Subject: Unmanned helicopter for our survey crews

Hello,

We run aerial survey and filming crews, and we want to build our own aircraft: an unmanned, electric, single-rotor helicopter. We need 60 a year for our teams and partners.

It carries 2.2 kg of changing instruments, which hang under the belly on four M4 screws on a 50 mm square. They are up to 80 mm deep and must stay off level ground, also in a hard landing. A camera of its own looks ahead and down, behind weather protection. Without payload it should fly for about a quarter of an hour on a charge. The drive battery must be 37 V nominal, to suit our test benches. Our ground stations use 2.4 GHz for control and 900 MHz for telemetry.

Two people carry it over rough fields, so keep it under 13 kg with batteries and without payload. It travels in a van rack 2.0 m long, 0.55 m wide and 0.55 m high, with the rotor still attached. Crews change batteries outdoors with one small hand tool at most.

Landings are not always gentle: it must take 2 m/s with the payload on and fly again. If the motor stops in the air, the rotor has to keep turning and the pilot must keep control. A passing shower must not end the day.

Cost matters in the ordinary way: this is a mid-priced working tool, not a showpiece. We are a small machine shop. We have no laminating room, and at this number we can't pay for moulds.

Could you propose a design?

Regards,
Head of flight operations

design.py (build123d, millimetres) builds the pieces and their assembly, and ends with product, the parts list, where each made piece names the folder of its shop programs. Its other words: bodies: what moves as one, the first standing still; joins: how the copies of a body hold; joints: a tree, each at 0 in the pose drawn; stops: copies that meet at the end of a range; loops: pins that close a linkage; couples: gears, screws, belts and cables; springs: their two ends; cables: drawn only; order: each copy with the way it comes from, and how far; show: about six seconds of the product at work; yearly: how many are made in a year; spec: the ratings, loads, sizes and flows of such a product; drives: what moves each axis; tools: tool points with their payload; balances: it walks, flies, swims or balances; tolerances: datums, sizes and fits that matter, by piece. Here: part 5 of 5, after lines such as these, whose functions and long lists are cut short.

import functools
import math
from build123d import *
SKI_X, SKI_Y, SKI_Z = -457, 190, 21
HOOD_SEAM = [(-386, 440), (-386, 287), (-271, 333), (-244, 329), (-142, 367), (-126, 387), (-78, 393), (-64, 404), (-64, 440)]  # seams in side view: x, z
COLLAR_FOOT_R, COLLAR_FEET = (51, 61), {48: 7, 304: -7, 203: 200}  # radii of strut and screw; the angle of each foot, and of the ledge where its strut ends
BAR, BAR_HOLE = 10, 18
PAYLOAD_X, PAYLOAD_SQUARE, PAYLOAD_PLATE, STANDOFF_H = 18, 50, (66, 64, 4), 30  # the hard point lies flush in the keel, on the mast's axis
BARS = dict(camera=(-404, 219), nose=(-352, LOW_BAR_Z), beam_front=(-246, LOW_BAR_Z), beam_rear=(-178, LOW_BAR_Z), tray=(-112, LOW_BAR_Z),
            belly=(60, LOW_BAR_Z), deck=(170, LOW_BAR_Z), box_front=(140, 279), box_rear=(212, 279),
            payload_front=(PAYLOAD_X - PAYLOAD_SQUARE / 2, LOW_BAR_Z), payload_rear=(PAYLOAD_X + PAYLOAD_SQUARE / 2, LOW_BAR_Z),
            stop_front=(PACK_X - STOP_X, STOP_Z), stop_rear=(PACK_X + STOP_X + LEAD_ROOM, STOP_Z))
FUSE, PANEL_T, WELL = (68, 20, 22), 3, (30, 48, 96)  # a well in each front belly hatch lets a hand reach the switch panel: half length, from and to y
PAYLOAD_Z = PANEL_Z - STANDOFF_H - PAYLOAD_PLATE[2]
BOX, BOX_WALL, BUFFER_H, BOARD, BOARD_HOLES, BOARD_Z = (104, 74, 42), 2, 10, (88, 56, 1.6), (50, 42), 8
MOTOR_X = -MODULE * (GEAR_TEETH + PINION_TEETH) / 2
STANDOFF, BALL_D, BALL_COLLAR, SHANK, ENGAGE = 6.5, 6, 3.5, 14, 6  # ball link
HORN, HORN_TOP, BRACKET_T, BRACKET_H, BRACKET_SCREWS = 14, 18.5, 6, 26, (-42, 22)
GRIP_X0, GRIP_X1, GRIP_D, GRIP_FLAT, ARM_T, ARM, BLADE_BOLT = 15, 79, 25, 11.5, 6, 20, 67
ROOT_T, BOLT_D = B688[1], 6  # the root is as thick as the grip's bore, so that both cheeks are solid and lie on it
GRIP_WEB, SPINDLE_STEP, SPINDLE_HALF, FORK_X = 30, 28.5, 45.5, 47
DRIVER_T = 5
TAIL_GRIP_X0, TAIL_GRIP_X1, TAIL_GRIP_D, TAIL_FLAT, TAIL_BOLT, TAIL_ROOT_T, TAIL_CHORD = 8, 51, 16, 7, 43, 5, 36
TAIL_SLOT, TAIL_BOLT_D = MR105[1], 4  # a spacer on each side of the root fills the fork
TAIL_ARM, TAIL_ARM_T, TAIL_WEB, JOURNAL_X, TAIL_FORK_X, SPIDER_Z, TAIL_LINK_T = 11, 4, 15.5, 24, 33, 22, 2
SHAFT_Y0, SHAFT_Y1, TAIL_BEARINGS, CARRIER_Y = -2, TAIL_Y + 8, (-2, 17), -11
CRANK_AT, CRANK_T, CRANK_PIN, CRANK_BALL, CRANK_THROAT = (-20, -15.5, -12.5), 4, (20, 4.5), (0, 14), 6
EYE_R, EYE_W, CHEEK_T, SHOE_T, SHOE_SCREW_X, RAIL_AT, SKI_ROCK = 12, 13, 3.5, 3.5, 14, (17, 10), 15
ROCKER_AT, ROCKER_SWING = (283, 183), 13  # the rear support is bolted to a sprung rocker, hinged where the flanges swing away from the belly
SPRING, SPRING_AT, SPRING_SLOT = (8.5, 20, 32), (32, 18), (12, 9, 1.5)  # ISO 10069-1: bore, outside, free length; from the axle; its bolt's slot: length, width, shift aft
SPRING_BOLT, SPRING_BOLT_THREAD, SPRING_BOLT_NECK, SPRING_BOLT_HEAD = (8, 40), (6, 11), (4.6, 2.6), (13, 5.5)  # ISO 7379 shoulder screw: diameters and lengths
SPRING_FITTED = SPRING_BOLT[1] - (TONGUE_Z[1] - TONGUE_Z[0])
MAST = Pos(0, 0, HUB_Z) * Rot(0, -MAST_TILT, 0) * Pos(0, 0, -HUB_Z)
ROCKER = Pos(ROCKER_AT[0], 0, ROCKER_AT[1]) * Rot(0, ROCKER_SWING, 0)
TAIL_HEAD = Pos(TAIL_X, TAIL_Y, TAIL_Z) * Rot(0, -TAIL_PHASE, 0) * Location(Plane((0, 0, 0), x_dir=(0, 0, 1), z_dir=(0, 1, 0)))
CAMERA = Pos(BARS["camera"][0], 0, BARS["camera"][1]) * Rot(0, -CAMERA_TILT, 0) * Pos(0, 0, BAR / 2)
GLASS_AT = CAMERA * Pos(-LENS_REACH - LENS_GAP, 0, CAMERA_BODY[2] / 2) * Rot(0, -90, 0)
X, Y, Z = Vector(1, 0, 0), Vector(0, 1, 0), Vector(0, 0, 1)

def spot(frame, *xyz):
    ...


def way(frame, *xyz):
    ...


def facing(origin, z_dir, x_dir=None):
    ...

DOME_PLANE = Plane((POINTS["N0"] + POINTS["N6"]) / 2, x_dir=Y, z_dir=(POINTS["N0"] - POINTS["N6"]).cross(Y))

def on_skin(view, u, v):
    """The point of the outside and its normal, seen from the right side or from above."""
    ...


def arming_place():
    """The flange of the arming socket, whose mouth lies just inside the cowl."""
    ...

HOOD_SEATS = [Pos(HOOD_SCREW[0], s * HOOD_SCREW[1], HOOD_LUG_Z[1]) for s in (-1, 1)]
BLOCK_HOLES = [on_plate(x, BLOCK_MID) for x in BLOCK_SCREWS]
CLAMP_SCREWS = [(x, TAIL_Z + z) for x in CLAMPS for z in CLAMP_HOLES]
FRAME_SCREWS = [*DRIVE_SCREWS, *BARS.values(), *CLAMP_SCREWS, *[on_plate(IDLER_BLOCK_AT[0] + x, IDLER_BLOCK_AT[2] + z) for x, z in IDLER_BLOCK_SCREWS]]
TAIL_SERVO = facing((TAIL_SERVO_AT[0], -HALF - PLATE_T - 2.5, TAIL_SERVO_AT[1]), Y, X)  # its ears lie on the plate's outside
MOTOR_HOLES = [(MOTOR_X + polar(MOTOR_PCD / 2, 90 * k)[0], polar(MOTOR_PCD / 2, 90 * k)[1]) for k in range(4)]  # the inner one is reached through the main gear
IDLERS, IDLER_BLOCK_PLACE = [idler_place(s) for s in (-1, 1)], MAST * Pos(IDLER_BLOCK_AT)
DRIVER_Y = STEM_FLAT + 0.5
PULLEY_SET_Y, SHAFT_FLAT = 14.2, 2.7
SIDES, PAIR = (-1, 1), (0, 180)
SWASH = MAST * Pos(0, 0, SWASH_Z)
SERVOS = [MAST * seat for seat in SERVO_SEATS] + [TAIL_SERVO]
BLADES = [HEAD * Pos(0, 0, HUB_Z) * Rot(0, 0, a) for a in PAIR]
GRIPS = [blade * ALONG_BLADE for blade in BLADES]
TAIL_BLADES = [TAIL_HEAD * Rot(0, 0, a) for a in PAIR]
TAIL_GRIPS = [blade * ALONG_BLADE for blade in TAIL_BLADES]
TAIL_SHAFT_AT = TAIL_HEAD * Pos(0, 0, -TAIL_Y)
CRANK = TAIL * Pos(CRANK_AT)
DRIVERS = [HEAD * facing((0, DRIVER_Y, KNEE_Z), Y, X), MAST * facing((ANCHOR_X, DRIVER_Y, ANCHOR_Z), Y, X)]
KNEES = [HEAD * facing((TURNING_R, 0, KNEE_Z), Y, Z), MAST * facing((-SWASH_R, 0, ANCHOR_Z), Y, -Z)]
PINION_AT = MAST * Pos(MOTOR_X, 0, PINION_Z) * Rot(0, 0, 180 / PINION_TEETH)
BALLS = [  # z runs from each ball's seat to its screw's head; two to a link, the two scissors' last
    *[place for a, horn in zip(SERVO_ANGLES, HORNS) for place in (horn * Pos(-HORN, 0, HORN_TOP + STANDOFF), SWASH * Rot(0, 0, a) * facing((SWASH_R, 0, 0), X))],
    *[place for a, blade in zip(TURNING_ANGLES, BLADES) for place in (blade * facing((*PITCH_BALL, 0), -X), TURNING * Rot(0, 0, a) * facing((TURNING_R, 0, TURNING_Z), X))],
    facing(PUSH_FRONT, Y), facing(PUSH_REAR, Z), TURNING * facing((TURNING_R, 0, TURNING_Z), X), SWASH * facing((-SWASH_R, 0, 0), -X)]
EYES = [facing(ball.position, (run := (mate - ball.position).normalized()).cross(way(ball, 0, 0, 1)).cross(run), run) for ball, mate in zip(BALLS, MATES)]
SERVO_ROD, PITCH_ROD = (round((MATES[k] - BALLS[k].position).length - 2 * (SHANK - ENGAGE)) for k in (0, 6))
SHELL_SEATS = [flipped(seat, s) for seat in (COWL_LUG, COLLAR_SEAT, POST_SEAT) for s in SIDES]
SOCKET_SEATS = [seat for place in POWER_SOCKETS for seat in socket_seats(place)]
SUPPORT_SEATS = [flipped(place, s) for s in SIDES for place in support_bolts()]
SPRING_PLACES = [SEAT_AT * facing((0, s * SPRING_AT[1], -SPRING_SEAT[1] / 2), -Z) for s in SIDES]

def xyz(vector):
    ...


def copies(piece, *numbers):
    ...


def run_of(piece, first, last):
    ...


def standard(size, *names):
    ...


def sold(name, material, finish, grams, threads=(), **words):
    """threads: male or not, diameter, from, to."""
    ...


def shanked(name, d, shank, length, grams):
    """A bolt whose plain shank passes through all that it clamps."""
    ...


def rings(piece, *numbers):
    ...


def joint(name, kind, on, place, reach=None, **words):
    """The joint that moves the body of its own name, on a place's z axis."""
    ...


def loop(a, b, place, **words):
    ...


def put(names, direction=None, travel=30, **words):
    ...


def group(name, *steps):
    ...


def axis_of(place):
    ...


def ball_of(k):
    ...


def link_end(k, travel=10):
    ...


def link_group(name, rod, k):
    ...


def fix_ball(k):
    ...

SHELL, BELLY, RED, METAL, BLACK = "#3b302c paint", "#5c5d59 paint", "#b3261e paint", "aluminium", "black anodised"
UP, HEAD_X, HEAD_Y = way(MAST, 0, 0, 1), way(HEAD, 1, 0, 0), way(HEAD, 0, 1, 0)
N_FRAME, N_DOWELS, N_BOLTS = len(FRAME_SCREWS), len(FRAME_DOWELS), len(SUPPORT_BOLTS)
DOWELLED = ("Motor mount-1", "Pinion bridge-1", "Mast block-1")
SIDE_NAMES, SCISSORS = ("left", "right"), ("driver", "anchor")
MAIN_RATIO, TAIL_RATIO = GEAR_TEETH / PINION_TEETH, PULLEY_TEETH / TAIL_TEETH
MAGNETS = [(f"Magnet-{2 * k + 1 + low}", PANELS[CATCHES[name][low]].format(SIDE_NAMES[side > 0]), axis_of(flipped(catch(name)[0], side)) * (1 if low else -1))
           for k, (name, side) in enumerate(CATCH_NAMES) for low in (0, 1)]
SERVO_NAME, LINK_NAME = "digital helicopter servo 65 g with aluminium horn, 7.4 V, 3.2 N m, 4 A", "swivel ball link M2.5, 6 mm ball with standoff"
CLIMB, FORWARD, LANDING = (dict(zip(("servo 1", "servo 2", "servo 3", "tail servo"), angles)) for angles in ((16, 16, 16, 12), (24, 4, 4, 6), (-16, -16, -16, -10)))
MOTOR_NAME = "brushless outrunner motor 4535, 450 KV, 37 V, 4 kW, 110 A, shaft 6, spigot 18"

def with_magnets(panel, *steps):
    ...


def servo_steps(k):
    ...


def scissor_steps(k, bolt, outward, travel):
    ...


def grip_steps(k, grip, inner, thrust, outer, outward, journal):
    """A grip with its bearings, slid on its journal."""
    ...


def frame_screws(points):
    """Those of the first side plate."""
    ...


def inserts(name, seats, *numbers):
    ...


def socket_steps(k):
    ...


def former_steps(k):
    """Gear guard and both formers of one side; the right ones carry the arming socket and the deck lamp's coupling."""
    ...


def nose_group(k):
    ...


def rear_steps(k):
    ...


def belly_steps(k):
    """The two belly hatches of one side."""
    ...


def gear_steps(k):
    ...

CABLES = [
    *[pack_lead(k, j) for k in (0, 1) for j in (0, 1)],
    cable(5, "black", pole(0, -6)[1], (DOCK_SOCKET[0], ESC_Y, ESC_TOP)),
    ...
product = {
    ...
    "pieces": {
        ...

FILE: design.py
        **standard("ISO4762 M4x10", "Motor screw", "Seat screw"), **standard("ISO4762 M4x16", "Clamp screw"), **standard("ISO7380 M5x30", "Leg screw"), **standard("ISO4762 M5x12", "Spindle screw"),
        **standard("ISO7380 M3x5", "Unit screw"), **standard("ISO7380 M3x6", "Tray screw", "Former screw", "Guard screw", "Box screw", "Tail servo screw", "Hood screw", "Collar screw", "Socket screw"),
        **standard("ISO7380 M5x14 with thread lock", "Support bolt"), **standard("ISO7380 M5x40", "Toe screw"), **standard("ISO4762 M2x3", "Trim screw"),
        **standard("ISO7380 M3x8", "Servo screw", "Belly screw", "Keeper screw", "Shell screw", "Dock screw"), **standard("ISO7380 M3x20", "Gear screw"),
        **standard("ISO7380 M4x10", "Pivot screw"), **standard("ISO7380 M4x14", "Post screw"), **standard("ISO10642 M3x10", "Payload plate screw"),
        **standard("ISO10642 M4x25", "Cross bolt"), **standard("ISO10642 M3x6", "Ski screw"), **standard("ISO4026 M3x4", "Set screw", "Axle screw"), **standard("ISO4026 M4x4", "Pinion screw"),
        **standard("TAPPING 2.9x13", "Cap screw"), **standard("TAPPING 2.9x16", "Boom screw"), **standard("TAPPING 2.2x9.5", "Cover screw"), **standard("INSERT M3x5", "Hood insert", "Shell insert", "Socket insert"),
        **standard("MAGNET 10x3", "Magnet"),
        **standard("ISO7040 M6", "Blade nut"), **standard("ISO10511 M4", "Tail blade nut", "Hub nut"), **standard("ISO4035 M3", "Rod nut"), **standard("DIN6799 3.2", "Scissor clip"),
        **standard("ISO7089 M5", "Spindle washer"), **standard("ISO7089 M6", "Blade washer"), **standard("ISO7089 M4", "Pivot washer", "Hub washer", "Tail blade washer"), **standard("ORING 16x2", "Cap ring"),
        **standard("ISO2338 2x6", "Crank pin"), **standard("ISO2338 3x8", "Frame dowel"), **standard("BEARING 6802", "Gear bearing"), **standard("ISO2338 6x80", "Ski rail"), **standard("ISO2338 8x90", "Rocker axle"),
        **standard(f"ROD M2.5x{SERVO_ROD}", "Servo rod"), **standard(f"ROD M2.5x{PITCH_ROD}", "Pitch link rod"), **standard("ROD M2.5x12", "Link stud"),
        **{f"{piece} {part}": {"bought": f"BEARING {size}"} for piece, size in (("Mast bearing", 6902), ("Pinion bearing", 686), ("Root bearing", 6800), ("Grip bearing", 688), ("Tail bearing", 686), ("Rod bearing", 623))
           for part in ("inner", "outer")},
        **{f"{piece} {part}": sold(name, "bearing steel", "steel", grams) for piece, name, grams in
           (("Swash bearing", "sealed ball bearing 6806, 30 x 42 x 7", 12), ("Tail grip bearing", "ball bearing MR105, 5 x 10 x 4", 0.6)) for part in ("inner", "outer")},
        **{piece: sold("thrust ball bearing F8-16M, 8 x 16 x 5, with shim", "bearing steel", "steel", 2) for piece in ("Thrust race", "Thrust washer")},
        **{piece: sold("thrust ball bearing F5-10M, 5 x 10 x 4, with shim", "bearing steel", "steel", 0.6) for piece in ("Tail thrust race", "Tail thrust washer")},
        **{piece: sold("polymer spherical bearing ISO 12240-1 series E, 15 x 26 x 12, bore E10 to slide on its shaft", material, "black plastic", 2.5)
           for piece, material in (("Swash ball", "acetal (POM)"), ("Swash race", "PA6-GF30"))},
        **{piece: sold("flanged belt idler 14 x 9 on ball bearings, bore 3", "aluminium", METAL, grams) for piece, grams in (("Idler", 3.5), ("Idler core", 0.8))},
        "Freewheel": sold("drawn cup roller clutch 15 x 21 x 16, 22 N m", "bearing steel", "steel", 15),
        "Disc spring": sold("disc spring DIN 2093 C, 16 x 8.2 x 0.4, 154 N", "spring steel 51CrV4", "blackened steel", 0.5, flexible=True),
        "Keeper washer": sold("large washer ISO7093 M3, 9 x 0.8", "steel", "zinc steel", 0.4),
        "Leg washer": sold("large washer ISO7093 M5, 15 x 1", "steel", "zinc steel", 1.2),
        "Axle bush": sold("flanged composite bush 8 x 10 x 5.5, flange 15", "mild steel strip with sintered bronze and PTFE lining", "tin-plated steel", 1.9),
        "Landing spring": sold(f"polyurethane compression spring ISO 10069-1, 20 x 8.5, {SPRING[2]} mm free, 90 Shore A, 208 N/mm, 9.6 mm travel", "polyurethane rubber", "yellow plastic", 10),
        "Spring bolt": sold("shoulder screw 8 x 40, M6, ISO 7379, 12.9", "alloy steel 12.9", "blackened steel", 23,
                            [(True, SPRING_BOLT_THREAD[0], (0, 0, -SPRING_BOLT_NECK[1]), (0, 0, -SPRING_BOLT_THREAD[1]))]),
        "Toe sleeve": sold("aluminium round spacer M5 x 30, plain, outside 10", "aluminium", METAL, 4.6),
        "Leg sleeve": sold("aluminium round spacer M5 x 20, plain, outside 10", "aluminium", METAL, 3),
        "Journal washer": sold("small washer ISO7092 M3, 6 x 0.5, 300 HV", "steel", "steel", 0.1),
        "Blade bolt": shanked("rotor blade bolt", BOLT_D, 2 * GRIP_FLAT + 0.5, 33, 8),
        "Tail blade bolt": shanked("rotor blade bolt", TAIL_BOLT_D, 2 * TAIL_FLAT + 0.2, 21, 2.3),
        "Hub bolt": shanked("rotor head bolt", 4, 28, 35, 4.2),
        "Tail blade spacer": sold("blade spacer washer 4 x 10 x 2.5", "aluminium", METAL, 0.4),
        "Grip shim": sold("shim ring 10 x 12.8 x 1", "steel", "steel", 0.4),
        "Boom tube": sold("roll-wrapped carbon fibre tube 40 x 38, 0/90 plies, five of seven along it, 94 GPa along it, 830 long", "carbon fibre", "black plastic", 157),
        "Standoff": sold("hexagon standoff M3 x 30, stud and tapped hole", "steel", "zinc steel", 6, [(True, 3, (0, 0, STANDOFF_H), (0, 0, STANDOFF_H + 8)), (False, 3, (0, 0, 0), (0, 0, 8))]),
        "Link eye": sold(LINK_NAME, "PA6-GF30", "black plastic", 0.6, [(False, 2.5, (SHANK, 0, 0), (SHANK - 7.5, 0, 0))]),
        "Link ball": sold(LINK_NAME, "stainless steel", "steel", 0.9),
        "Link pivot": sold("shoulder screw M2, shoulder 3 x 2.2", "stainless steel", "steel", 0.5, [(True, 2, (0, 0, 0), (0, 0, -3.5))]),
        "Crank pivot": sold("shoulder screw M3, shoulder 4 x 25", "stainless steel", "steel", 3, [(True, 3, (0, 0, 0), (0, 0, -5))]),
        "Motor stator": sold(MOTOR_NAME, "aluminium, copper on silicon steel", BLACK, 380, [(False, 4, (x - MOTOR_X, y, 0), (x - MOTOR_X, y, -7)) for x, y in MOTOR_HOLES]),
        "Motor rotor": sold(MOTOR_NAME, "steel", "brass", 270),
        "Servo": sold(SERVO_NAME, "PA6-GF30", "black plastic", 62),
        "Servo horn": sold(SERVO_NAME, "aluminium", "#b3261e anodised", 4, [(False, 2.5, (-HORN, 0, HORN_TOP), (-HORN, 0, HORN_TOP - 6))]),
        "Tail pulley": sold("timing pulley HTD 3M, 20 teeth, 6 mm belt, bore 6", "aluminium", METAL, 7, [(False, 3, (0, 6.5, PULLEY_SET_Y), (0, 3, PULLEY_SET_Y))]),
        "Tail belt": sold("timing belt HTD 3M, 6 wide, endless, 783 teeth", "rubber", "black rubber", 32, flexible=True),
        "Main blade": sold("carbon main rotor blade 830 mm, foam core, 16 mm root, 6 mm hole, matched pair", "carbon fibre", "#33302e paint", 280),
        "Tail blade": sold("carbon tail rotor blade 125 mm, 5 mm root, 4 mm hole", "carbon fibre", "#4a4a48 paint", 12),
        "Flight pack": sold("lithium polymer pack 5S, 18.5 V, 13 Ah, 25 C, with balance lead, thermistor and lifting tape", "lithium polymer", "black plastic", 1425),
        "Control pack": sold("lithium polymer pack 2S, 7.4 V, 3 Ah, 20 C, with 30 A protection board and thermistor", "lithium polymer", "black plastic", 135),
        "Pack strap": sold("hook-and-loop battery strap 20 x 500", "fabric", "black fabric", 9, flexible=True),
        "Control strap": sold("hook-and-loop battery strap 20 x 150", "fabric", "black fabric", 3, flexible=True),
        "Fuse": sold("bolt-down MIDI fuse 100 A, 58 V, in a covered holder", "PA6", "black plastic", 45),
        "Speed controller": sold("brushless speed controller 120 A, 6 to 12S, with governor, soft start, 8 V 10 A output (25 A peak) and pack voltage wire", "aluminium", BLACK, 165),
        "Power socket": sold("flanged panel socket XT90, 90 A", "PA6", "yellow plastic", 9),
        "Pack plug": sold("battery plug XT90, 90 A", "PA6", "yellow plastic", 8),
        "Arming plug": sold("anti-spark arming plug XT90-S with pull ring, 90 A", "PA6", "red plastic", 16),
        "Lamp coupling": sold("keyed, latching wire-to-wire connector pair, 2 poles, 3 A", "PA6", "black plastic", 1.2),
        "Control switch": sold("sealed twin-channel receiver power switch, 2 x 20 A, with ideal diodes and charge socket, fails on, flanged", "PA6", "black plastic", 22),
        "Payload socket": sold("latching panel socket, 6 poles, 3 A, flanged", "PA6", "black plastic", 6),
        "Compass": sold("three-axis compass module, I2C, 5 V", "FR4", "black plastic", 2),
        "Modem": sold("telemetry modem 900 MHz with two aerial ports, 5 V 1 W", "aluminium", METAL, 25),
        "Receiver": sold("radio control receiver 2.4 GHz, 5 V", "ABS", "black plastic", 14),
        "Attitude sensor": sold("attitude sensor with barometer, 5 V", "aluminium", "orange paint", 50),
        "Satellite receiver": sold("satellite receiver with patch aerial, 5 V", "ABS", "black plastic", 25),
        "Camera": sold("zoom camera module with image stabiliser, recorder and video transmitter, 5 V 4 W", "aluminium", BLACK, 170, [(False, 3, (0, s * BAR_HOLE, 0), (0, s * BAR_HOLE, 6)) for s in SIDES]),
        "Dome window": sold("plane optical glass window 36 x 2, anti-reflection coated", "glass", "clear", 5),
        "Buffer": sold("silicone gel buffer mount 10 x 10 M3, stud and tapped hole, 4 N/mm, loss factor 0.3", "silicone", "black rubber", 2.5,
                       [(True, 3, (0, 0, 0), (0, 0, -6)), (False, 3, (0, 0, BUFFER_H), (0, 0, BUFFER_H - 5))]),
        "Head lamp": sold("white LED strip module, 7.4 V 2 W", "aluminium", "white plastic", 9),
        "Red lamp": sold("red LED module, 7.4 V 0.3 W", "FR4", "red plastic", 0.5),
        "Aerial": sold("quarter-wave wire aerial 2.4 GHz with grommet base and sleeve balun", "stainless steel", "steel", 1),
        "Modem aerial": sold("quarter-wave whip aerial 900 MHz, 83 mm, on an M3 stud base with side lead", "stainless steel", "black rubber", 5, [(True, 3, (0, 0, 0), (0, 0, -PANEL_T))]),
    },
    # The frame is screwed up with mandrels in the mast's seats and in the motor's and the pinion's, and then reamed for its dowels; its five pieces stay a marked set
    "tolerances": {"together": [["Side plate", block.removesuffix("-1")] for block in DOWELLED]},
    "bodies": {
        "frame": ["Side plate-1"],
        # Gear, hub and freewheel turn with the mast under power; with the motor cut, the mast runs on in the freewheel and the gear's two bearings
        "main rotor": ["Mast-1", "Mast collar-1", "Hub washer-1", "Hub nut-1", "Freewheel-1", "Gear hub-1", "Main gear-1", *run_of("Gear screw", 1, 4), "Front pulley-1", *copies("Cross bolt", 1, 2),
                       *copies("Mast bearing inner", 1, 2), "Rotor hub-1", "Hub bolt-1", "Scissor bush-1", "Spindle-1", *run_of("Grip bearing inner", 1, 4), "Cap-1", "Cap skirt-1", "Cap ring-1",
                       *[f"{piece}-{n}" for piece in ("Gear spacer", "Gear bearing", "Root bearing inner", "Head damper", "Grip shim", "Thrust washer", "Spindle washer", "Spindle screw", "Cap screw") for n in (1, 2)]],
        "motor": ["Motor rotor-1", "Pinion-1", "Pinion screw-1", "Pinion bearing inner-1"],
        **{f"idler {n}": [f"Idler-{n}"] for n in (1, 2)},
        "swash lift": ["Swash ball-1"],
        "swash tilt": ["Swash race-1", "Turning ring-1", "Swash bearing inner-1", *ball_of(7), *ball_of(9), *ball_of(12)],
        "swash bearing": ["Fixed ring-1", "Swash bearing outer-1", *ball_of(13), *ball_of(1), *ball_of(3), *ball_of(5)],
        **{f"servo {k + 1}": [f"Servo horn-{k + 1}", *ball_of(2 * k)] for k in range(3)},
        **{f"servo link {k + 1}": [f"Servo rod-{k + 1}", *copies("Link eye", 2 * k + 1, 2 * k + 2)] for k in range(3)},
        **{f"feather {k + 1}": [*[f"{piece}-{k + 1}" for piece in ("Main grip", "Root bearing outer", "Thrust race", "Blade bolt", "Blade washer", "Blade nut")], *copies("Grip bearing outer", 2 * k + 1, 2 * k + 2), *ball_of(6 + 2 * k)] for k in (0, 1)},
        **{f"fold {n}": [f"Main blade-{n}"] for n in (1, 2)},
        **{f"pitch link {k + 1}": [f"Pitch link rod-{k + 1}", *copies("Link eye", 7 + 2 * k, 8 + 2 * k)] for k in (0, 1)},
        **{f"{name} arm": [f"Scissor arm-{k + 1}"] for k, name in enumerate(SCISSORS)},
        **{f"{name} link": [f"Scissor pin-{k + 1}", f"Scissor clip-{k + 1}", f"Link stud-{k + 3}", f"Link eye-{k + 13}"] for k, name in enumerate(SCISSORS)},
        "tail rotor": ["Tail shaft-1", "Tail pulley-1", "Tail hub-1", *run_of("Tail grip bearing inner", 1, 4), *copies("Set screw", 1, 2),
                       *[f"{piece}-{n}" for piece in ("Tail bearing inner", "Tail thrust washer", "Journal washer", "Journal screw") for n in (1, 2)]],
        **{f"tail pitch {k + 1}": [*[f"{piece}-{k + 1}" for piece in ("Tail grip", "Tail thrust race", "Tail blade", "Tail blade bolt", "Tail blade washer", "Tail blade nut")], *copies("Tail blade spacer", 2 * k + 1, 2 * k + 2),
                                   *copies("Tail grip bearing outer", 2 * k + 1, 2 * k + 2), f"Link pivot-{2 * k + 1}"] for k in (0, 1)},
        **{f"tail link {n}": [f"Tail link-{n}"] for n in (1, 2)},
        "spider": ["Spider-1", "Pitch rod-1", "Rod bearing inner-1", *run_of("Rod nut", 1, 3), *copies("Link pivot", 2, 4)],
        "carrier": ["Carrier-1", "Rod bearing outer-1"],
        "crank": ["Crank-1", *copies("Crank pin", 1, 2), *ball_of(11)],
        "tail servo": ["Servo horn-4", *ball_of(10)],
        "pushrod": ["Pushrod-1", *copies("Link stud", 1, 2), *copies("Link eye", 11, 12)],
        **{f"ski {side}": [*[f"{piece}-{k + 1}" for piece in ("Ski", "Ski shoe", "Ski rail", "Ski hub", "Pivot washer", "Pivot screw")],
                           *copies("Ski screw", 2 * k + 1, 2 * k + 2), *copies("Disc spring", 2 * k + 1, 2 * k + 2), *run_of("Trim screw", 5 * k + 1, 5 * k + 5)]
           for k, side in enumerate(SIDE_NAMES)},
        "rear support": ["Rocker-1", "Rocker axle-1", *copies("Axle screw", 1, 2), "Rear support-1", *run_of("Support bolt", 1, 2 * N_BOLTS)],
    },
    "joins": [  # every screw or stud in metal that has no lock nut is set in medium thread lock
        # Outer rings and the freewheel's cup are pressed in over retaining compound
        ["Mast bearing outer-1", "Motor mount-1", "press"], ["Mast bearing outer-2", "Mast block-1", "press"], ["Pinion bearing outer-1", "Pinion bridge-1", "press"],
        ["Rod bearing outer-1", "Carrier-1", "press"], ["Freewheel-1", "Gear hub-1", "press"], *[[f"Tail bearing outer-{n}", "Tail case-1", "press"] for n in (1, 2)],
        *[[f"{bearing} outer-{n + 1}", f"{grip}-{n // 2 + 1}", "press"] for bearing, grip in (("Grip bearing", "Main grip"), ("Tail grip bearing", "Tail grip")) for n in range(4)],
        *[[f"Root bearing outer-{n}", f"Main grip-{n}", "press"] for n in (1, 2)], *[[f"Gear bearing-{n}", "Gear hub-1", "press"] for n in (1, 2)],
        # Inner rings are a push fit on their shafts, which draw out by hand
        ["Pinion bearing inner-1", "Motor rotor-1", "press"], *[[f"Mast bearing inner-{n}", "Mast-1", "press"] for n in (1, 2)], *[[f"Tail grip bearing inner-{n}", "Tail hub-1", "press"] for n in (1, 3)],
        ["Freewheel-1", "Mast-1", "clamp"],  # its rollers wedge on the mast in the driving sense only
        # Inserts are melted in, and plugs hold by their split contacts
        *[[f"Hood insert-{n}", "Rain collar-1", "press"] for n in (1, 2)],
        *[[f"Shell insert-{n + 1}", ("Nose shell {}-1", "Rain collar-1", "Rear former {}-1")[n // 2].format(SIDE_NAMES[n % 2]), "press"] for n in range(len(SHELL_SEATS))],
        *[[f"Socket insert-{n + 1}", ("Pack dock-1", "Front former right-1")[n // 4], "press"] for n in range(len(SOCKET_SEATS))],
        *[[plug, f"Power socket-{k + 1}", "press"] for k, plug in enumerate(("Pack plug-1", "Pack plug-2", "Arming plug-1"))],
        *[[f"Axle bush-{n}", f"Side plate-{n}", "press"] for n in (1, 2)],  # sold oversize for a seat of 10 H7
        *[[f"Frame dowel-{n + 1}", DOWELLED[n % N_DOWELS // 2], "press"] for n in range(2 * N_DOWELS)], ["Rotor hub-1", "Mast-1", "clamp"],
        *[[f"Crank pin-{n}", "Crank-1", "press"] for n in (1, 2)], *[[f"Ski rail-{n}", f"Ski shoe-{n}", "press"] for n in (1, 2)], *[[f"Boom clamp-{n}", "Boom tube-1", "clamp"] for n in (1, 2)],
        # The swashplate's bearings are bonded, the polymer race with epoxy against its shoulder, so that they keep their play
        ["Swash race-1", "Turning ring-1", "glue"], ["Swash bearing inner-1", "Turning ring-1", "glue"], ["Swash bearing outer-1", "Fixed ring-1", "glue"],
        # Straps close by hook and loop; radios, sensors and lamp couplings sit on double-sided foam tape
        *[[f"Pack strap-{n}", piece, "tie"] for n in (1, 2) for piece in ("Flight pack-1", "Flight pack-2", "Battery tray-1")], *[["Control strap-1", piece, "tie"] for piece in ("Control pack-1", "Equipment tray-1")],
        *[[piece, "Equipment tray-1", "glue"] for piece in ("Modem-1", "Receiver-1")], *[[piece, "Avionics lid-1", "glue"] for piece in ("Attitude sensor-1", "Satellite receiver-1")],
        *[[piece, "Boom tube-1", "glue"] for piece in ("Tail case-1", "Rod guide front-1", "Rod guide rear-1", "Boom front-1", "Boom middle-1", "Boom rear right-1")], ["Boom front-1", "Boom middle-1", "glue"], *[[piece, "Boom rear right-1", "glue"] for piece in ("Boom middle-1", "Tail lens-1", "Compass-1")],
        ["Aerial-1", "Boom front-1", "glue"], ["Red lamp-3", "Deck lens-1", "glue"], ["Red lamp-4", "Tail lens-1", "glue"],
        *[[f"{name} left-1", f"{name} right-1", "glue"] for name in ("Nose shell", "Chin")], ["Dome window-1", "Dome-1", "glue"], ["Deck lens-1", "Rear shell right-1", "glue"], ["Lamp coupling-5", "Rear former right-1", "glue"],
        *[[f"Lamp coupling-{n + 2}", f"Gear guard-{n}", "glue"] for n in (1, 2)],
        *[[a.format(side=side, n=k + 1), b.format(side=side, n=k + 1), "glue"] for k, side in enumerate(SIDE_NAMES) for a, b in (
            ("Nose shell {side}-1", "Chin {side}-1"), ("Dome-1", "Nose shell {side}-1"), ("Lamp coupling-{n}", "Front former {side}-1"),
            ("Grille bezel-{n}", "Nose shell {side}-1"), ("Grille-{n}", "Grille bezel-{n}"), ("Lamp bar-{n}", "Grille-{n}"), ("Head lamp-{n}", "Grille-{n}"),
            ("Vent rim-{n}", "Belly rear {side}-1"), ("Vent mesh-{n}", "Vent rim-{n}"), ("Flank lens {side}-1", "Belly front {side}-1"), ("Red lamp-{n}", "Flank lens {side}-1"))],
        *[[magnet, panel, "glue"] for magnet, panel, _ in MAGNETS], *[[a[0], b[0], "magnet"] for a, b in zip(MAGNETS[::2], MAGNETS[1::2])],
    ],
    "joints": [
        joint("main rotor", "hinge", "frame", SWASH * Rot(180, 0, 0)),
        joint("motor", "hinge", "frame", PINION_AT * Rot(180, 0, 0)),
        *[joint(f"idler {k + 1}", "hinge", "frame", IDLERS[k] * Rot(180, 0, 0)) for k in (0, 1)],
        # Together the servos give 20 degrees of pitch each way, for 8 of collective and 8 of cyclic with room to trim. A sagging blade would meet the boom at about 8 degrees of aft flap,
        # so the controller holds aft cyclic to 4 degrees, and keeps the swashplate level while the rotor runs up or down
        *[joint(f"servo {k + 1}", "hinge", "frame", SERVOS[k], [-30, 30]) for k in range(3)],
        *[joint(f"servo link {k + 1}", "ball", f"servo {k + 1}", BALLS[2 * k]) for k in range(3)],
        joint("swash lift", "slide", "main rotor", SWASH),
        joint("swash tilt", "ball", "swash lift", SWASH),
        joint("swash bearing", "hinge", "swash tilt", SWASH),
        *[joint(f"{name} arm", "hinge", on, place) for name, on, place in zip(SCISSORS, ("main rotor", "frame"), DRIVERS)],
        *[joint(f"{name} link", "hinge", f"{name} arm", place * Pos(0, 0, DRIVER_Y + DRIVER_T / 2)) for name, place in zip(SCISSORS, KNEES)],
        *[joint(f"feather {k + 1}", "hinge", "main rotor", GRIPS[k] * Pos(0, 0, GRIP_WEB)) for k in (0, 1)],
        *[joint(f"pitch link {k + 1}", "ball", f"feather {k + 1}", BALLS[6 + 2 * k]) for k in (0, 1)],
        *[joint(f"fold {k + 1}", "hinge", f"feather {k + 1}", BLADES[k] * Pos(BLADE_BOLT, 0, 0), [-115, 100], holds_by=[f"Main grip-{k + 1}", f"Main blade-{k + 1}"]) for k in (0, 1)],
        joint("tail rotor", "hinge", "frame", TAIL_SHAFT_AT),
        joint("tail servo", "hinge", "frame", TAIL_SERVO, [-12, 18]),  # 21 degrees of pitch with the rotor's torque, 35 against it
        joint("pushrod", "ball", "tail servo", BALLS[10]),
        joint("crank", "hinge", "frame", CRANK),
        joint("spider", "slide", "tail rotor", TAIL_HEAD),
        joint("carrier", "slide", "frame", TAIL_SHAFT_AT * Pos(0, 0, CARRIER_Y)),
        *[joint(f"tail pitch {k + 1}", "hinge", "tail rotor", TAIL_GRIPS[k] * Pos(0, 0, TAIL_WEB)) for k in (0, 1)],
        *[joint(f"tail link {k + 1}", "hinge", "spider", TAIL_BLADES[k] * facing((TAIL_GRIP_X0 - 1, TAIL_ARM, SPIDER_Z), X)) for k in (0, 1)],
        *[joint(f"ski {side}", "hinge", "frame", facing((SKI_X, s * SKI_Y, SKI_Z), Y), [-SKI_ROCK, SKI_ROCK], lifted=True, holds_by=[f"Disc spring-{2 * k + 1}", f"Leg {side}-1"])
          for k, (side, s) in enumerate(zip(SIDE_NAMES, SIDES))],
        joint("rear support", "hinge", "frame", facing(ROCKER.position, -Y), [0, ROCKER_SWING]),
    ],
    "stops": [
        *[{"joint": f"ski {side}", "at": s * SKI_ROCK, "between": [f"Ski shoe-{k + 1}", f"Leg {side}-1"]} for k, side in enumerate(SIDE_NAMES) for s in SIDES],
        {"joint": "rear support", "at": 0, "between": ["Rocker-1", "Spring bolt-1"]}, {"joint": "rear support", "at": ROCKER_SWING, "between": ["Rocker-1", "Side plate-1"]},
    ],
    "springs": [{"copy": f"Landing spring-{k + 1}", "from": ["frame", xyz(place.position)], "to": ["rear support", xyz(spot(place, 0, 0, SPRING_FITTED))]} for k, place in enumerate(SPRING_PLACES)],

    "loops": [
        *[loop(f"servo link {k + 1}", "swash bearing", BALLS[2 * k + 1], type="ball") for k in range(3)],
        loop("anchor link", "swash bearing", BALLS[13], type="ball"),
        loop("driver link", "swash tilt", BALLS[12], type="ball"),
        *[loop(f"pitch link {k + 1}", "swash tilt", BALLS[7 + 2 * k], type="ball") for k in (0, 1)],
        loop("pushrod", "crank", BALLS[11], type="ball"),
        loop("carrier", "spider", TAIL_SHAFT_AT * Pos(0, 0, CARRIER_Y)),
        loop("carrier", "crank", CRANK * Pos(*CRANK_PIN, CRANK_T + 1), type="slot", along=xyz(X)),
        *[loop(f"tail link {k + 1}", f"tail pitch {k + 1}", TAIL_BLADES[k] * facing((TAIL_GRIP_X0 - 1, TAIL_ARM, 0), X)) for k in (0, 1)],
    ],
    "couples": [
        {"follows": "motor", "drive": "main rotor", "ratio": -MAIN_RATIO, "between": ["Pinion-1", "Main gear-1"]},
        {"follows": "tail rotor", "drive": "main rotor", "ratio": TAIL_RATIO, "between": ["Tail pulley-1", "Front pulley-1"], "belt": "Tail belt-1"},
        *[{"follows": f"idler {n}", "drive": "main rotor", "between": [f"Idler-{n}", "Front pulley-1"], "belt": "Tail belt-1", "crossed": True} for n in (1, 2)],
    ],
    "drives": [
        {"joint": "main rotor", "by": ["Motor stator-1", "Motor rotor-1"], "rated": 15.4, "peak": 18, "speed": 8400},
        *[{"joint": name, "by": [f"Servo-{k + 1}", f"Servo horn-{k + 1}"], "rated": 1.1, "peak": 3.2, "speed": 460} for k, name in enumerate(("servo 1", "servo 2", "servo 3", "tail servo"))],
    ],
    "tools": [{"on": "Payload plate-1", "at": [PAYLOAD_X, 0, PAYLOAD_Z], "payload_kg": 2.2}],
    "balances": True,
    "cables": CABLES,
    "order": [
        group("motor", put(["Motor stator-1", "Motor rotor-1"]), put("Pinion-1", UP, 40), put("Pinion screw-1", way(PINION_AT, 1, 0, 0), 6)),
        group("main gear", put("Gear hub-1"), put("Freewheel-1", -UP, 24), put("Gear bearing-1", -UP, 6), put("Gear bearing-2", UP, 6),
              put("Main gear-1", UP, 25), put(run_of("Gear screw", 1, 4), UP, 22)),
        group("mast", put("Mast-1"), put("Mast collar-1", -UP, 16), put("Cross bolt-1", HEAD_Y, 27)),
        group("pinion bridge", put("Pinion bridge-1"), put(rings("Pinion bearing", 1), -UP, 6)),
        group("servo deck", put("Servo deck-1"), put("Scissor post-1", UP, 10), put(copies("Deck screw", 11, 12), -UP, 12)),
        group("mast block", put("Mast block-1"), put(rings("Mast bearing", 2), UP, 8), put("@servo deck", UP, 40), put(run_of("Deck screw", 1, 4), UP, 12),
              *[step for k in range(3) for step in servo_steps(k)]),
        group("swashplate", put("Turning ring-1"), put(["Swash race-1", "Swash ball-1"], -UP, 18), put(rings("Swash bearing", 1), -UP, 12), put("Fixed ring-1", -UP, 12)),
        group("drive", put("Motor mount-1"), put(rings("Mast bearing", 1), -UP, 8), put(copies("Keeper washer", 1, 2), -UP, 4), put(copies("Keeper screw", 1, 2), -UP, 10), put("@motor", -UP, 40), put(run_of("Motor screw", 1, 4), UP, 12),
              put("@mast", -UP, 240), put("Gear spacer-1", UP, 230), put("@main gear", UP, 230), put("Gear spacer-2", UP, 200), put("@pinion bridge", UP, 10), put("Front pulley-1", UP, 210), put("Cross bolt-2", HEAD_Y, 45)),
        group("battery tray", put("Battery tray-1"), put(copies("Cross bar", 2, 5), -Z, 10), put(run_of("Tray screw", 1, 4), Z, 8)),
        put("Side plate-1"), put("Axle bush-1", -Y, 6), put(["Servo-4", "Servo horn-4"], -Y, 35), put(run_of("Tail servo screw", 1, 4), -Y, 8),
        put("@drive", Y, 120), put(run_of("Frame dowel", 1, 4), -Y, 10), put("Idler block-1", Y, 30), put("@battery tray", Y, 30), put(copies("Cross bar", 1, 3, 4, *range(6, len(BARS) + 1)), Y, 30),
        frame_screws([p for p in FRAME_SCREWS if p not in CLAMP_SCREWS + BLOCK_HOLES]), put("Equipment tray-1", Y, 70), put(run_of("Tray screw", 5, 8), Z, 8),
        put("Spring seat-1", Y, 30), put(copies("Seat screw", 1, 2), -Y, 12), put(["Control pack-1", "Modem-1", "Receiver-1"], Y, 70), put("Control strap-1", in_place="threaded"),
        group("crank", put("Crank-1"), put("Crank pin-1", -Z, 8), put("Crank pin-2", Z, 8)),
        group("pitch rod", put("Pitch rod-1"), put("Rod nut-1", -Y, 10), put(rings("Rod bearing", 1), -Y, 8), put("Carrier-1", Y, 100), put("Rod nut-2", -Y, 5)),
        group("pushrod", put("Pushrod-1"), put("Link stud-2", -way(EYES[11], 1, 0, 0), 8), link_end(11)),
        group("boom front", put("Boom front-1"), put("Aerial-1", -Z, 6)),
        group("tail case", put("Tail case-1"), put(rings("Tail bearing", 1), Y, 30), put("Tail pulley-1", Z, 40), put(rings("Tail bearing", 2), Y, 8)),
        group("boom", put("Boom tube-1"), put("Rod guide front-1", -X, 270), put("Rod guide rear-1", X, 290), put("@boom front", X, 690), put("Boom middle-1", X, 350), put(copies("Boom clamp", 1, 2), -X, 160),
              put(copies("Clamp screw", 1, 2), Z, 18), put("@pushrod", way(EYES[10], 1, 0, 0), 870), put("Link stud-1", -way(EYES[10], 1, 0, 0), 8), link_end(10), put("@tail case", X, 60)),
        put("@boom", Y, 70), frame_screws(CLAMP_SCREWS), fix_ball(10),
        # The endless belt drops over the mast's free top, is drawn down the tube on a wire and is looped round the loose tail pulley; idlers, tail shaft and mast block follow
        put("Tail belt-1", in_place="threaded"),
        put("Tail shaft-1", Y, 28), put("Set screw-1", way(TAIL_HEAD, 0, -1, 0), 6), put("@pitch rod", -Y, 110), put("@crank", path=[[-11, 0, 0], [0, -40, 0]]), put("Crank pivot-1", Z, 32), fix_ball(11),
        *[step for k in (0, 1) for step in (put([f"Idler-{k + 1}", f"Idler core-{k + 1}"], axis_of(IDLERS[k]), 15), put(f"Idler screw-{k + 1}", axis_of(IDLERS[k]), 18))],
        put("@mast block", UP, 170), put(run_of("Frame dowel", 5, N_DOWELS), -Y, 10), frame_screws(BLOCK_HOLES),
        put("@swashplate", UP, 90), *scissor_steps(1, "Post screw-1", way(MAST, 0, 1, 0), 50), *[fix_ball(2 * k + 1) for k in range(3)],
        group("second plate", put("Side plate-2"), put("Axle bush-2", Y, 6)),
        put("@second plate", Y, 60), put(run_of("Frame dowel", N_DOWELS + 1, 2 * N_DOWELS), Y, 10), put(run_of("Frame screw", N_FRAME + 1, 2 * N_FRAME), Y, 12), put(copies("Seat screw", 3, 4), Y, 12),
        group("switch panel", put("Switch panel-1"), put(["Control switch-1", "Payload socket-1"], -Z, 15), put(run_of("Unit screw", 7, 10), -Z, 6)),
        put("@switch panel", -Z, 20), put(run_of("Standoff", 1, 4), -Z, 10), put("Payload plate-1", -Z, 10), put(run_of("Payload plate screw", 1, 4), -Z, 12),
        put("Leg beam-1", -Z, 20), put(run_of("Beam screw", 1, 4), -Z, 16), put("Camera-1", axis_of(CAMERA), 40), put(copies("Camera screw", 1, 2), -axis_of(CAMERA), 16),
        put("Speed controller-1", -Y, 20), put(run_of("Unit screw", 1, 4), -Y, 6), put("Fuse-1", Y, 20), put(copies("Unit screw", 5, 6), Y, 6),
        put("Rocker-1", -Z, 50), put("Rocker axle-1", Y, 140), put(copies("Axle screw", 1, 2), axis_of(ROCKER), 6),
        put(copies("Landing spring", 1, 2), way(ROCKER, 1, 0, 0), 30), put(copies("Spring bolt", 1, 2), -axis_of(ROCKER), 55), *former_steps(0), *former_steps(1),
        *[put(f"Modem aerial-{k + 1}", path=[[0, 0, 5], [0, s * 120, 0]]) for k, s in enumerate(SIDES)],
        put(run_of("Buffer", 1, 4), Z, 8), put("Avionics box-1", Z, 20), put(run_of("Box screw", 1, 4), Z, 42), put("Flight board-1", Z, 36), put(run_of("Box screw", 5, 8), Z, 36),
        group("pack dock", put("Pack dock-1"), *socket_steps(0), *socket_steps(1)), put("@pack dock", Z, 50), put(copies("Dock screw", 1, 2), Z, 10),
        group("rain collar", put("Rain collar-1"), *inserts("Hood insert", HOOD_SEATS, 1, 2), *inserts("Shell insert", SHELL_SEATS, 3, 4)),
        put("@rain collar", UP, 150), put(run_of("Collar screw", 1, len(COLLAR_FEET)), UP, 10),
        group("head", put("Rotor hub-1"), *[put(f"Head damper-{k + 1}", axis_of(GRIPS[k]), 12) for k in (0, 1)], put("Spindle-1", HEAD_X, 60),
              *[step for k in (0, 1) for step in (
                  put(f"Grip shim-{k + 1}", axis_of(GRIPS[k]), 33),
                  *grip_steps(k, "Main grip", rings("Root bearing", k + 1), "Thrust", [rings("Grip bearing", 2 * k + n) for n in (1, 2)], axis_of(GRIPS[k]), 33),
                  put(f"Spindle washer-{k + 1}", axis_of(GRIPS[k]), 45), put(f"Spindle screw-{k + 1}", axis_of(GRIPS[k]), 55),
                  link_group(f"pitch link {k + 1}", f"Pitch link rod-{k + 1}", 6 + 2 * k), put(f"@pitch link {k + 1}", way(BLADES[k], 0, -1, 0), 20), fix_ball(6 + 2 * k))],
              put("Cap ring-1", UP, 5), put("Cap-1", UP, 40), put("Cap skirt-1", -UP, 90), put(copies("Cap screw", 1, 2), -UP, 20)),
        put("@head", UP, 80), fix_ball(7), fix_ball(9),
        *scissor_steps(0, "Hub bolt-1", HEAD_X, 40), put("Hub washer-1", -HEAD_Y, 9), put("Hub nut-1", -HEAD_Y, 8),
        nose_group(0), nose_group(1), group("dome", put("Dome-1"), put("Dome window-1", axis_of(GLASS_AT), 5)),
        group("cowl", put("@Nose shell left"), put("@Nose shell right", Y, 30), put("Chin left-1", -Z, 50), put("Chin right-1", -Z, 50), put("@dome", DOME_PLANE.z_dir, 10)),
        put("@cowl", -X, 440), put(copies("Cowl screw", 1, 2), X, 16), put(copies("Belly screw", 1, 2), -Z, 45),
        *rear_steps(0), *rear_steps(1), *belly_steps(0), *belly_steps(1),
        group("deck lamp", put("Deck lens-1"), put("Red lamp-3", -Z, 8)), put("@deck lamp", Z, 12),
        group("boom rear", put("Boom rear right-1"), put("Compass-1", -Y, 20)), put("@boom rear", Y, 100),
        put("Boom rear left-1", -Y, 40), put(run_of("Boom screw", 1, 3), Y, 45), group("tail lamp", put("Tail lens-1"), put("Red lamp-4", Z, 12)), put("@tail lamp", -Z, 10),
        put("Fin-1", Z, 20), put(run_of("Cover screw", 1, 3), Z, 14),
        # With every lead plugged in, the lid goes on through the deck's opening
        group("lid", put("Avionics lid-1"), put(["Attitude sensor-1", "Satellite receiver-1"], Z, 10)), put("@lid", path=[[0, 0, 3], [34, 0, 0], [0, 0, 70]]), put(run_of("Box screw", 9, 12), Z, 8),
        group("tail head", put("Tail hub-1"), *[step for k in (0, 1) for step in (
            *grip_steps(k, "Tail grip", rings("Tail grip bearing", 2 * k + 1), "Tail thrust", [rings("Tail grip bearing", 2 * k + 2)], axis_of(TAIL_GRIPS[k]), 20),
            put(f"Journal washer-{k + 1}", axis_of(TAIL_GRIPS[k]), 30), put(f"Journal screw-{k + 1}", axis_of(TAIL_GRIPS[k]), 36),
            put(f"Tail blade-{k + 1}", axis_of(TAIL_GRIPS[k]), 20), put(copies("Tail blade spacer", 2 * k + 1, 2 * k + 2), way(TAIL_BLADES[k], 0, 1, 0), 15),
            put(f"Tail blade bolt-{k + 1}", Y, 23), put(f"Tail blade washer-{k + 1}", -Y, 8), put(f"Tail blade nut-{k + 1}", -Y, 7))]),
        put("@tail head", Y, 45), put("Set screw-2", way(TAIL_HEAD, 0, -1, 0), 6), put("Spider-1", Y, 14), put("Rod nut-3", Y, 8),
        *[step for k in (0, 1) for step in (put(f"Tail link-{k + 1}", way(TAIL_BLADES[k], 0, 1, 0), 12), put(copies("Link pivot", 2 * k + 1, 2 * k + 2), -axis_of(TAIL_GRIPS[k]), 7))],
        *gear_steps(0), *gear_steps(1), put("Rear support-1", -Z, 80),
        *[put(run_of("Support bolt", N_BOLTS * k + 1, N_BOLTS * (k + 1)), axis_of(SUPPORT_SEATS[N_BOLTS * k]), 18) for k in (0, 1)],
        put("Flight pack-1", Z, 240), put("Flight pack-2", Z, 180), put(copies("Pack strap", 1, 2), in_place="threaded"), put(copies("Pack plug", 1, 2), Z, 12),
        *[step for side, s in zip(SIDE_NAMES, SIDES) for step in (with_magnets(f"Door {side}-1"), put(f"@Door {side}", Y * s, 240))],
        with_magnets("Hood-1"), put("@Hood", path=[[8, 0, 4.6], [0, 0, 4], [-150, 0, 50]], turn={"at": xyz(on_skin("plan", HOOD_SEAM[0][0], 0.1)[0]), "axis": xyz(-Y), "angle": 3}), put(copies("Hood screw", 1, 2), Z, 8),
        with_magnets("Deck-1"), put("@Deck", Z, 30),
        *[step for k in (0, 1) for step in (put(f"Main blade-{k + 1}", axis_of(GRIPS[k]), 30), put(f"Blade bolt-{k + 1}", UP, 35), put(f"Blade washer-{k + 1}", -UP, 11), put(f"Blade nut-{k + 1}", -UP, 10))],
        put("Arming plug-1", axis_of(arming_place()), 15),
    ],
    "show": [
        {"light": True, "seconds": 0.5},
        {"move": {"main rotor": 90, **CLIMB}, "seconds": 1.2},
        {"move": {"main rotor": 810, **CLIMB}, "seconds": 2, "steady": True},
        {"move": {"main rotor": 1080, **FORWARD}, "seconds": 0.8, "steady": True},
        {"move": {"main rotor": 1440, **FORWARD}, "seconds": 1, "steady": True},
        {"move": {"main rotor": 1800, **LANDING}, "seconds": 1.2, "steady": True},
    ],
    "spec": {"grams": 12800, "volts": 37, "watts": 1620, "run_hours": 0.25,
             "mates": [["Payload plate-1", f"holes {PAYLOAD_SQUARE}"]]},
}
